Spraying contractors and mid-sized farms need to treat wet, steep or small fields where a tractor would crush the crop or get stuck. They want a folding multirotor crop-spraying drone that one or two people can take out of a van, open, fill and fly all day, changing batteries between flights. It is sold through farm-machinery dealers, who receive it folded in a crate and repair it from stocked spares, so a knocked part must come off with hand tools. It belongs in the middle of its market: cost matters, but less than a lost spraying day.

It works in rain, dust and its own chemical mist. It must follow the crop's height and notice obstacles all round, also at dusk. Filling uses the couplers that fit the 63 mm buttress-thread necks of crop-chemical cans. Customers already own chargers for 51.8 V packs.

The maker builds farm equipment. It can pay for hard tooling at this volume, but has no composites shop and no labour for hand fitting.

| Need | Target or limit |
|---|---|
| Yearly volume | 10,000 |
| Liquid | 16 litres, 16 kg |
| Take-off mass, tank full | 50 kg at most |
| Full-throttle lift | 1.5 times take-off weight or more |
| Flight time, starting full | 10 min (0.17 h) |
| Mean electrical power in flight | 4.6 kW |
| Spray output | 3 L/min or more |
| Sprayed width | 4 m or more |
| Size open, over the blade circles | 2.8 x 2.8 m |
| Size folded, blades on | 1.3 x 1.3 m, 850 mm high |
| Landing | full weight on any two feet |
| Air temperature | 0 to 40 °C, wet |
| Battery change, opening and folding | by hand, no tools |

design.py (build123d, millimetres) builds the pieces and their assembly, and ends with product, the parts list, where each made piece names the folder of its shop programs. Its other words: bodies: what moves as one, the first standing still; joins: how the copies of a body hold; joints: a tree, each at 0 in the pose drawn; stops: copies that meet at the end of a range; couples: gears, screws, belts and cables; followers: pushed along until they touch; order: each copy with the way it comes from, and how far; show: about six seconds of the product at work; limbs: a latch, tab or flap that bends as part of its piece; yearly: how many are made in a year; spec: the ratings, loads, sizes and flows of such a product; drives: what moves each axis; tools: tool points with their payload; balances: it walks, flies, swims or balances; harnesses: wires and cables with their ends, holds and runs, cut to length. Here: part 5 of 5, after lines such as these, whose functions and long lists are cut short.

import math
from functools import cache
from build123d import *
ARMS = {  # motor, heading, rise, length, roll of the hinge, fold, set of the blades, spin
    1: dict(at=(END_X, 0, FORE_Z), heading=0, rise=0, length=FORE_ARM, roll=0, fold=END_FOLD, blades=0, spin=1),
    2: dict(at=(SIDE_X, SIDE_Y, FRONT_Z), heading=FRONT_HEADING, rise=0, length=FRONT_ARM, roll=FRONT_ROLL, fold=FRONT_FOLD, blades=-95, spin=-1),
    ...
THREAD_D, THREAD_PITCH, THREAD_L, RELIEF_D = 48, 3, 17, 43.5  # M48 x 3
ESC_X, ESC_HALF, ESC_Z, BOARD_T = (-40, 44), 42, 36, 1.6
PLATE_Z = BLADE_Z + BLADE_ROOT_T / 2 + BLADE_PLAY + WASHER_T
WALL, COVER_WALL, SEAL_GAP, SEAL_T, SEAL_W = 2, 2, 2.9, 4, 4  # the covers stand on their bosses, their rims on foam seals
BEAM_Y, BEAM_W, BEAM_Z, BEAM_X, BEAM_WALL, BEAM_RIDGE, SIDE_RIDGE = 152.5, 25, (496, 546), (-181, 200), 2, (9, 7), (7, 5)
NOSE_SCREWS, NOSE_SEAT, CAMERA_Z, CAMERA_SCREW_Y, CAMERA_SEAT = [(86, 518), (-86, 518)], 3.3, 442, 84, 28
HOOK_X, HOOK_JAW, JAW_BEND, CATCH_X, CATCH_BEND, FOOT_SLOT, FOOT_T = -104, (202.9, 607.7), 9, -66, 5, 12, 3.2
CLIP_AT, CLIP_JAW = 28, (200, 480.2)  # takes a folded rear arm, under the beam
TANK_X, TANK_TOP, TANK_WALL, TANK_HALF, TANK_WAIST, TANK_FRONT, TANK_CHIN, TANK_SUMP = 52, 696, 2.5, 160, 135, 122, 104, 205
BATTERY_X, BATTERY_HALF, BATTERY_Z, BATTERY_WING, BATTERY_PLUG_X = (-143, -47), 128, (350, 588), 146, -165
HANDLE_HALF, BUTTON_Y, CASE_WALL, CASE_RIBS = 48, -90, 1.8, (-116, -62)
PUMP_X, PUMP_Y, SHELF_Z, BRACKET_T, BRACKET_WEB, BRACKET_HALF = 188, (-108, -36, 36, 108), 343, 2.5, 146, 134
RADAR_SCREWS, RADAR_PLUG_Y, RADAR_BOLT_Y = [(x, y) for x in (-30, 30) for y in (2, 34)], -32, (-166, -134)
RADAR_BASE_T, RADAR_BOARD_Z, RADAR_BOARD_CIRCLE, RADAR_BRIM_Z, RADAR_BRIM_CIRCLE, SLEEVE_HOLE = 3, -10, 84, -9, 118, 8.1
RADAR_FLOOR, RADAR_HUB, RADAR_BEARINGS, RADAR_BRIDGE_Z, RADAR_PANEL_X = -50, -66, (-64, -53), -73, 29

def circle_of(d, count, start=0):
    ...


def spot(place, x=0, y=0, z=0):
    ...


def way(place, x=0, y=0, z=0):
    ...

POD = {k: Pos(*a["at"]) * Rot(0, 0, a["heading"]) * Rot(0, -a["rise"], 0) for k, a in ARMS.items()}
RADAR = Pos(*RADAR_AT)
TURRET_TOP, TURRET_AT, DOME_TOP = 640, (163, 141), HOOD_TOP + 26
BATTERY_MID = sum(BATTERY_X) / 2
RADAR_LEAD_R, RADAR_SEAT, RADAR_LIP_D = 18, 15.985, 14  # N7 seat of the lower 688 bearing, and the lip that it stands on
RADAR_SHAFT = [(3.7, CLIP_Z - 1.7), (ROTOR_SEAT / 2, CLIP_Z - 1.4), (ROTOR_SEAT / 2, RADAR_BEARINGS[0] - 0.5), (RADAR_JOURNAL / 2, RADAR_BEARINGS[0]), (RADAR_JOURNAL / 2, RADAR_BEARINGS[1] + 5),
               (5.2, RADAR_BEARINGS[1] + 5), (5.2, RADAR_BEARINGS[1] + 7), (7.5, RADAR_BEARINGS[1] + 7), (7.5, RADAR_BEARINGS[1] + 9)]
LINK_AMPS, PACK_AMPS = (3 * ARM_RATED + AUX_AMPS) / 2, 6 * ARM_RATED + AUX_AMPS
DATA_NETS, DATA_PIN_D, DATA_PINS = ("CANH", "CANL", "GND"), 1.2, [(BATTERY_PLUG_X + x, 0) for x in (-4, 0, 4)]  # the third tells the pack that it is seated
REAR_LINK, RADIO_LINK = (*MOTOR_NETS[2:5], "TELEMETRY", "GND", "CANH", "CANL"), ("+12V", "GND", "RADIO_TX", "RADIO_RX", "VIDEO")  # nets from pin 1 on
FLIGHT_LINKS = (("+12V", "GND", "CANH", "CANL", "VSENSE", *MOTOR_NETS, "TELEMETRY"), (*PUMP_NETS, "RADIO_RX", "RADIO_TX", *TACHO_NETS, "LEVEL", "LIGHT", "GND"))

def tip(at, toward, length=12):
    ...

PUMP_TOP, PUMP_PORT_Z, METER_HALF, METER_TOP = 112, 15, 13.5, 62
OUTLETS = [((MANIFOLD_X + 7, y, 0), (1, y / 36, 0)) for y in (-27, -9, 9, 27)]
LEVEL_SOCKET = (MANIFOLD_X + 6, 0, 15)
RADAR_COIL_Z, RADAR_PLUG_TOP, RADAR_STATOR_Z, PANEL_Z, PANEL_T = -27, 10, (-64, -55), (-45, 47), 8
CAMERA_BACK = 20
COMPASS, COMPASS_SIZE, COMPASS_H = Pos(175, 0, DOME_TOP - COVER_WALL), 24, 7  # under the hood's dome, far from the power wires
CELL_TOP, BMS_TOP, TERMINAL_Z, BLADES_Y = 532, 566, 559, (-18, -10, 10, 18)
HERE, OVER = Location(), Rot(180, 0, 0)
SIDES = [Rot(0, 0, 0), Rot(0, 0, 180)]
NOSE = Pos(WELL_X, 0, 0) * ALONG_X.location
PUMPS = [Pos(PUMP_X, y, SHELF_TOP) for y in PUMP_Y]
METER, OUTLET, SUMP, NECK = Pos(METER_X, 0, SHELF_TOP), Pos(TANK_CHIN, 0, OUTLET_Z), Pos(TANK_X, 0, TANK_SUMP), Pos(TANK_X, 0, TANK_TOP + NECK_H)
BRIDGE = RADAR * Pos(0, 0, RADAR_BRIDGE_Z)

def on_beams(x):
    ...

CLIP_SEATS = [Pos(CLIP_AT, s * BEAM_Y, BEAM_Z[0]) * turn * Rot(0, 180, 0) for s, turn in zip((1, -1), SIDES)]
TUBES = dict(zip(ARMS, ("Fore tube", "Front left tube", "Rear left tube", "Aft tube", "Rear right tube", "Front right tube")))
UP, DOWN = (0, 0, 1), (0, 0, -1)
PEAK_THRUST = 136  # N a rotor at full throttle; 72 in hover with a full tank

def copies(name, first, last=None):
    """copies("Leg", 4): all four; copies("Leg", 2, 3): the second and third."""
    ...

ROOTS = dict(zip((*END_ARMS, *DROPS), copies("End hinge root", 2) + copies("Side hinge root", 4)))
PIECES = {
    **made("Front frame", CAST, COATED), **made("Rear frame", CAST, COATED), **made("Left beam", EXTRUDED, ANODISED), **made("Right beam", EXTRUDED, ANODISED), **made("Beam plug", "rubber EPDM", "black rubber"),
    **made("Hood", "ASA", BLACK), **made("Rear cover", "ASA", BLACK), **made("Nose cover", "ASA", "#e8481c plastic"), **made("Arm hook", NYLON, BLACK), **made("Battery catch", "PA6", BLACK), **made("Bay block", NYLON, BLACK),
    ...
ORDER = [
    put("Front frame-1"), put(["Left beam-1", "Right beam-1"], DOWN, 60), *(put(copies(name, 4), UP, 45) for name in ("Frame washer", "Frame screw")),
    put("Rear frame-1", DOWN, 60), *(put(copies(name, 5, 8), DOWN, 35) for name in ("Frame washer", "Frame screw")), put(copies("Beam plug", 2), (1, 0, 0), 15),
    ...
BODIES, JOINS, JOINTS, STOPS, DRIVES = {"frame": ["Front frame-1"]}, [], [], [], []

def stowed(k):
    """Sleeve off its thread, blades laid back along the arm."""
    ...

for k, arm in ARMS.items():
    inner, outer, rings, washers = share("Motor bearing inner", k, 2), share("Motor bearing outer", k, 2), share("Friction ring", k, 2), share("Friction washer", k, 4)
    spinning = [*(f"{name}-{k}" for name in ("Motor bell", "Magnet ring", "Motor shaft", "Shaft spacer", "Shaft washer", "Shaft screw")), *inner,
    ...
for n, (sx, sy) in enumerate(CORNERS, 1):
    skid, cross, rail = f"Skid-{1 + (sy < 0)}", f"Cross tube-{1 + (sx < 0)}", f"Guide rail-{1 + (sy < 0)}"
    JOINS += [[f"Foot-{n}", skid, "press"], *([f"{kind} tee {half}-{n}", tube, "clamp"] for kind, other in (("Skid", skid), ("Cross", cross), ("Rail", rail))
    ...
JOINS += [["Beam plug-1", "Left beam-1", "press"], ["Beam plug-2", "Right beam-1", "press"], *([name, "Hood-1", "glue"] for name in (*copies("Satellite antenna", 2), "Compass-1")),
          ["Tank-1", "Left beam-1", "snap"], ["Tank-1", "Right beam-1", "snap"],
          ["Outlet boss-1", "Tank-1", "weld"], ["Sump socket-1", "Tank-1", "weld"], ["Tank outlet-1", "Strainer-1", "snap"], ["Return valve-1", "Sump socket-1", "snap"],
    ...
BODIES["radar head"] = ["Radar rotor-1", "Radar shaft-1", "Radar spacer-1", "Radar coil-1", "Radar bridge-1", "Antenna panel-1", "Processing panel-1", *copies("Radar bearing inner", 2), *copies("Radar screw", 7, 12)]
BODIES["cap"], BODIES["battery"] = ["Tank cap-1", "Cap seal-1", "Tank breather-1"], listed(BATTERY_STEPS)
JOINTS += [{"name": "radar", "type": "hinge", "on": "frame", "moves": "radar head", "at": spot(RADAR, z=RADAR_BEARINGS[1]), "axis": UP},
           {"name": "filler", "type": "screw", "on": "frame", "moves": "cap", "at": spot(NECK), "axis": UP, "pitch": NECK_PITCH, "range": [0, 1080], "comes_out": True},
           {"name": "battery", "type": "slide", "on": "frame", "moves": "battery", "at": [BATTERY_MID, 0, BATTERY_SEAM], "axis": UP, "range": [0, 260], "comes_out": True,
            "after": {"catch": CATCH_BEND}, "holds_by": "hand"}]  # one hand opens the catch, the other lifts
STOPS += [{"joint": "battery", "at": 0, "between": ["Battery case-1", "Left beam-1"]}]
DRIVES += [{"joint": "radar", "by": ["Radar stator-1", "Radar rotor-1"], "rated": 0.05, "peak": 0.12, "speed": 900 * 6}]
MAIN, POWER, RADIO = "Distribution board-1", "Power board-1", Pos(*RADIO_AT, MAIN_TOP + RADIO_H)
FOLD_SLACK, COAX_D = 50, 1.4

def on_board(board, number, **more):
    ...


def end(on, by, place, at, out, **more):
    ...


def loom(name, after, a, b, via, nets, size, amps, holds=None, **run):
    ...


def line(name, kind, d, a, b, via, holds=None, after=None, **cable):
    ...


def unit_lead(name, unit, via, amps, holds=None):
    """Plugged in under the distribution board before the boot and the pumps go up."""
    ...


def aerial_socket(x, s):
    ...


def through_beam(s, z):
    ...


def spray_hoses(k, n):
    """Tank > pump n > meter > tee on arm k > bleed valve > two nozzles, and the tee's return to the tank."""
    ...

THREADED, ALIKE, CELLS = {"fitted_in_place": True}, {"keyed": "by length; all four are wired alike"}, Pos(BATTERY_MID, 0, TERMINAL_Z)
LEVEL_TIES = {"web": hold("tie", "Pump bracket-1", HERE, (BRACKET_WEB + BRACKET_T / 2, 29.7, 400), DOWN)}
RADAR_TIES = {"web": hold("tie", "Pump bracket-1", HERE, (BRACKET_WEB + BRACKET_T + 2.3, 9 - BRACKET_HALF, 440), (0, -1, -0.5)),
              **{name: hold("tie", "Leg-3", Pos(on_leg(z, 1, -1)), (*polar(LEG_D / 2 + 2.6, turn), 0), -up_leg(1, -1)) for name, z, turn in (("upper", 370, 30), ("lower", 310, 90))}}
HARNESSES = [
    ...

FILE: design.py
    loom("Rear signals", "Board screw-1", on_board(POWER, 9), on_board(MAIN, 9), [518, *through_beam(1, 7)], REAR_LINK, "AWG26", 0.02, cover="braid"),
    *(loom(f"Flight link {n}", "Module screw-1", on_board(MAIN, 9 + n), on_board("Flight controller-1", n), [24 + 8 * n], nets, "AWG28", 0.15) for n, nets in enumerate(FLIGHT_LINKS, 1)),
    loom("Radio link", "Module screw-1", on_board(MAIN, 12), end("Radio module-1", "JST GH 5", RADIO, (0, -18, 0), UP, row=[1, 0, 0]), [28], RADIO_LINK, "AWG28", 0.35),
    *(line(f"Satellite {n}", "coax", COAX_D, end(f"Satellite antenna-{n}", "U.FL", HERE, (TURRET_AT[0], s * TURRET_AT[1], TURRET_TOP - COVER_WALL - 12), DOWN, exit=[0, -s, 0]),
           aerial_socket(-9 - 4 * s, s), [length, [160, s * 112, 590], [150, s * 75, 560]], after="Hinge nut-6") for n, s, length in ((1, 1, 245), (2, -1, 185))),
    loom("Compass", "Hinge nut-6", end("Radio module-1", "JST GH 4", RADIO, (0, 18, 0), UP, row=[1, 0, 0]), end("Compass-1", "JST GH 4", COMPASS, (0, 0, -COMPASS_H), DOWN, row=[1, 0, 0]),
         [130], ("+3V3", "SCL", "SDA", "GND"), "AWG28", 0.02),
    *(unit_lead(f"pump {n}", end(f"Pump case-{n}", "lead", place, (0, 0, PUMP_TOP), UP), [length], 0.5) for n, (place, length) in enumerate(zip(PUMPS, (74, 40, 40, 74)), 1)),
    unit_lead("meter", end("Flow meter-1", "lead", METER, (0, 6, 48), UP), [110], 0.1),
    unit_lead("camera", end("Camera-1", "lead", NOSE, (20, CAMERA_Z, CAMERA_BACK), DOWN), [85], 0.7),
    unit_lead("level", end("Tank outlet-1", "M8 3", OUTLET, LEVEL_SOCKET, UP, after="Tank outlet-1"), [125, [170, 6, 455], "web", 85, [136, 20, 360]], 0.02, LEVEL_TIES),
    unit_lead("radar", end("Radar base module-1", "M12 4", RADAR, (0, RADAR_PLUG_Y, RADAR_PLUG_TOP), UP, after="Radar nut-1"), [135, [165, -68, 472], "web", 105, "upper", 63, "lower", 150, [70, -196, 272]], 0.65, RADAR_TIES),

    loom("Radar motor", "Radar screw-1", end("Radar stator-1", "lead", RADAR, (0, RADAR_LEAD_R, RADAR_STATOR_Z[1]), UP,
                                             pins={str(k): spot(RADAR, x, RADAR_LEAD_R + y, RADAR_STATOR_Z[1]) for k, (x, y) in enumerate(circle_of(2.4, 8), 1)}),
         end("Radar base module-1", "solder", RADAR, (-43, -4, RADAR_BOARD_Z - BOARD_T), DOWN, pitch=1.5), [108, spot(RADAR, 0, RADAR_LEAD_R, -24), spot(RADAR, -10, 22, -16), spot(RADAR, -34, 18, -16)],
         ("RADAR_U", "RADAR_V", "RADAR_W", "+5V", "GND", "HALL_A", "HALL_B", "HALL_C"), "AWG30 PTFE", 0.3),
    line("Radar panels", "coax", COAX_D, *(end(name, "lead", BRIDGE * turn, (RADAR_PANEL_X, 0, -34), (-1, 0, 0)) for name, turn in zip(("Antenna panel-1", "Processing panel-1"), SIDES)), [60], after="Radar screw-12"),
    loom("Radar coil", "Radar screw-12", end("Radar coil-1", "lead", RADAR, (0, 0, RADAR_SHAFT[-1][1]), DOWN, row=[0, 1, 0], pitch=0.6),
         end("Processing panel-1", "solder", BRIDGE, (-RADAR_PANEL_X, 0, -27), (1, 0, 0)), [82, spot(BRIDGE)], ("COIL_A", "COIL_B"), "AWG32 PTFE", 0.4),
    line("Radar data", "coax", 0.8, end("Radar coil-1", "lead", RADAR, (1.2, 0, RADAR_SHAFT[-1][1]), DOWN),
         end("Processing panel-1", "solder", BRIDGE, (-RADAR_PANEL_X, 6, -30), (1, 0, 0)), [88, spot(BRIDGE, 1.2)], after="Radar screw-12"),
    loom("Battery data", "Battery plug-1", end("Cell stack-1", "lead", CELLS, (-15, 40, 0), (-1, 0, 0), row=[0, 1, 0], pitch=2),
         end("Battery plug-1", "solder", HERE, (BATTERY_PLUG_X + 11, 24.5, TERMINAL_Z), (1, 0, 0), row=list(UP), pitch=3), [50], DATA_NETS, "AWG26", 0.02),
    loom("Battery leads", "Battery plug-1", end("Cell stack-1", "lead", CELLS, (-15, 0, 0), (-1, 0, 0), row=[0, 1, 0], pitch=12),
         end("Battery plug-1", "solder", HERE, (BATTERY_PLUG_X + 11, 0, TERMINAL_Z), (1, 0, 0), row=[0, 1, 0], pitch=12), [43], ("VBAT", "VBAT", "GND", "GND"), "AWG4 silicone", PACK_AMPS / 2),
    loom("Button", "Battery plug-1", end("Cell stack-1", "JST GH 3", CELLS, (0, -60, -12), (0, -1, 0), row=[1, 0, 0]),
         end("Power button-1", "solder", HERE, (BATTERY_MID, BUTTON_Y, BATTERY_Z[1] - 19.1), DOWN, row=[1, 0, 0], pitch=2.5), [68], ("WAKE", "GND", "CHARGE_LAMP"), "AWG26", 0.01),
    *(harness for n, k in enumerate((6, 5, 3, 2), 1) for harness in spray_hoses(k, n))]
JAW_ROOT, CLIP_ROOT = (HOOK_JAW[0] - BEAM_Y - 22, HOOK_JAW[1] - BEAM_Z[1] - 3), (CLIP_JAW[0] - BEAM_Y - 22, BEAM_Z[0] - CLIP_JAW[1] + 1)
LIMBS = [{"name": "catch", "of": "Battery catch-1", "box": [[-12, 3.4, -8], [2, 62, 8]], "at": [CATCH_X, BATTERY_WING + 1.9, BEAM_Z[1] + 3.4], "axis": [-1, 0, 0], "range": [0, CATCH_BEND]},
         *({"name": f"jaw {n}", "of": f"Arm hook-{n}", "box": [[0, JAW_ROOT[1], -9], [90, 100, 9]], "at": spot(seat, 0, *JAW_ROOT), "axis": way(seat, 1), "range": [0, JAW_BEND]}
           for n, seat in enumerate(on_beams(HOOK_X), 1)),
         *({"name": f"jaw {n + 2}", "of": f"Arm clip-{n}", "box": [[CLIP_ROOT[0] - 3, -20, -9], [90, CLIP_ROOT[1], 9]], "at": spot(seat, 0, *CLIP_ROOT), "axis": way(seat, -1), "range": [0, JAW_BEND]}
           for n, seat in enumerate(CLIP_SEATS, 1))]


def running(turns):
    return {**{f"rotor {k}": 360 * turns * a["spin"] for k, a in ARMS.items()}, **{f"pump {n}": 360 * turns for n in range(1, 5)}, "radar": 180 * turns}


STOWING = [{name: value for k in ARMS for name, value in stowed(k).items()}, *({f"fold {k}": ARMS[k]["fold"] for k in arms} for arms in ((1, 3, 4, 5), (2, 6)))]
SHOW = [*({"move": move, "seconds": 0.7} for move in STOWING + [dict.fromkeys(move, 0) for move in STOWING[::-1]]), {"move": running(4), "seconds": 3, "steady": True}]


product = {
    "name": "Folding six-rotor crop-spraying drone, 16 litres",
    "yearly": 10000,
    "pieces": PIECES,
    "bodies": BODIES,
    "joins": JOINS,
    "joints": JOINTS,
    "stops": STOPS,
    "couples": [{"follows": f"lock {k}.slide", "drive": f"lock {k}.turn", "ratio": THREAD_PITCH / 360, "between": [ROOTS[k], f"Lock sleeve-{k}"]} for k in ARMS],
    "limbs": LIMBS,
    "followers": [{"joint": f"jaw {n}", "between": [jaw, f"{TUBES[k]}-1"], "toward": -1} for n, (jaw, k) in enumerate(zip(copies("Arm hook", 2) + copies("Arm clip", 2), (2, 6, 3, 5)), 1)],
    "drives": DRIVES,
    "tools": [{"on": "Tank-1", "at": [TANK_X, 0, 470], "payload_kg": 16}],
    "balances": True,
    "harnesses": HARNESSES,
    "order": ORDER,
    "show": SHOW,
    "spec": {"grams": 24800, "size": [None, None, 732], "volts": 51.8, "watts": 4600, "run_hours": 0.17, "use": "outdoor, wet", "celsius": [0, 40], "rpm": 2450,
             "loads": [{"on": f"Clamp plate-{k}", "newtons": PEAK_THRUST, "way": way(POD[k], z=1), "at": spot(POD[k], z=PLATE_Z)} for k in ARMS],
             "flows": [{"of": "water", "bar": 0, "in": spot(SUMP, z=30), "out": spot(OUTLET, *tip(*OUTLETS[0], 10)), "bore": 4},  # the hoses carry it on from each of these
                       {"of": "water", "bar": 4, "in": spot(PUMPS[0], z=-10), "out": spot(METER, 0, PUMP_Y[0], METER_TOP + 10), "bore": 4}]},
}
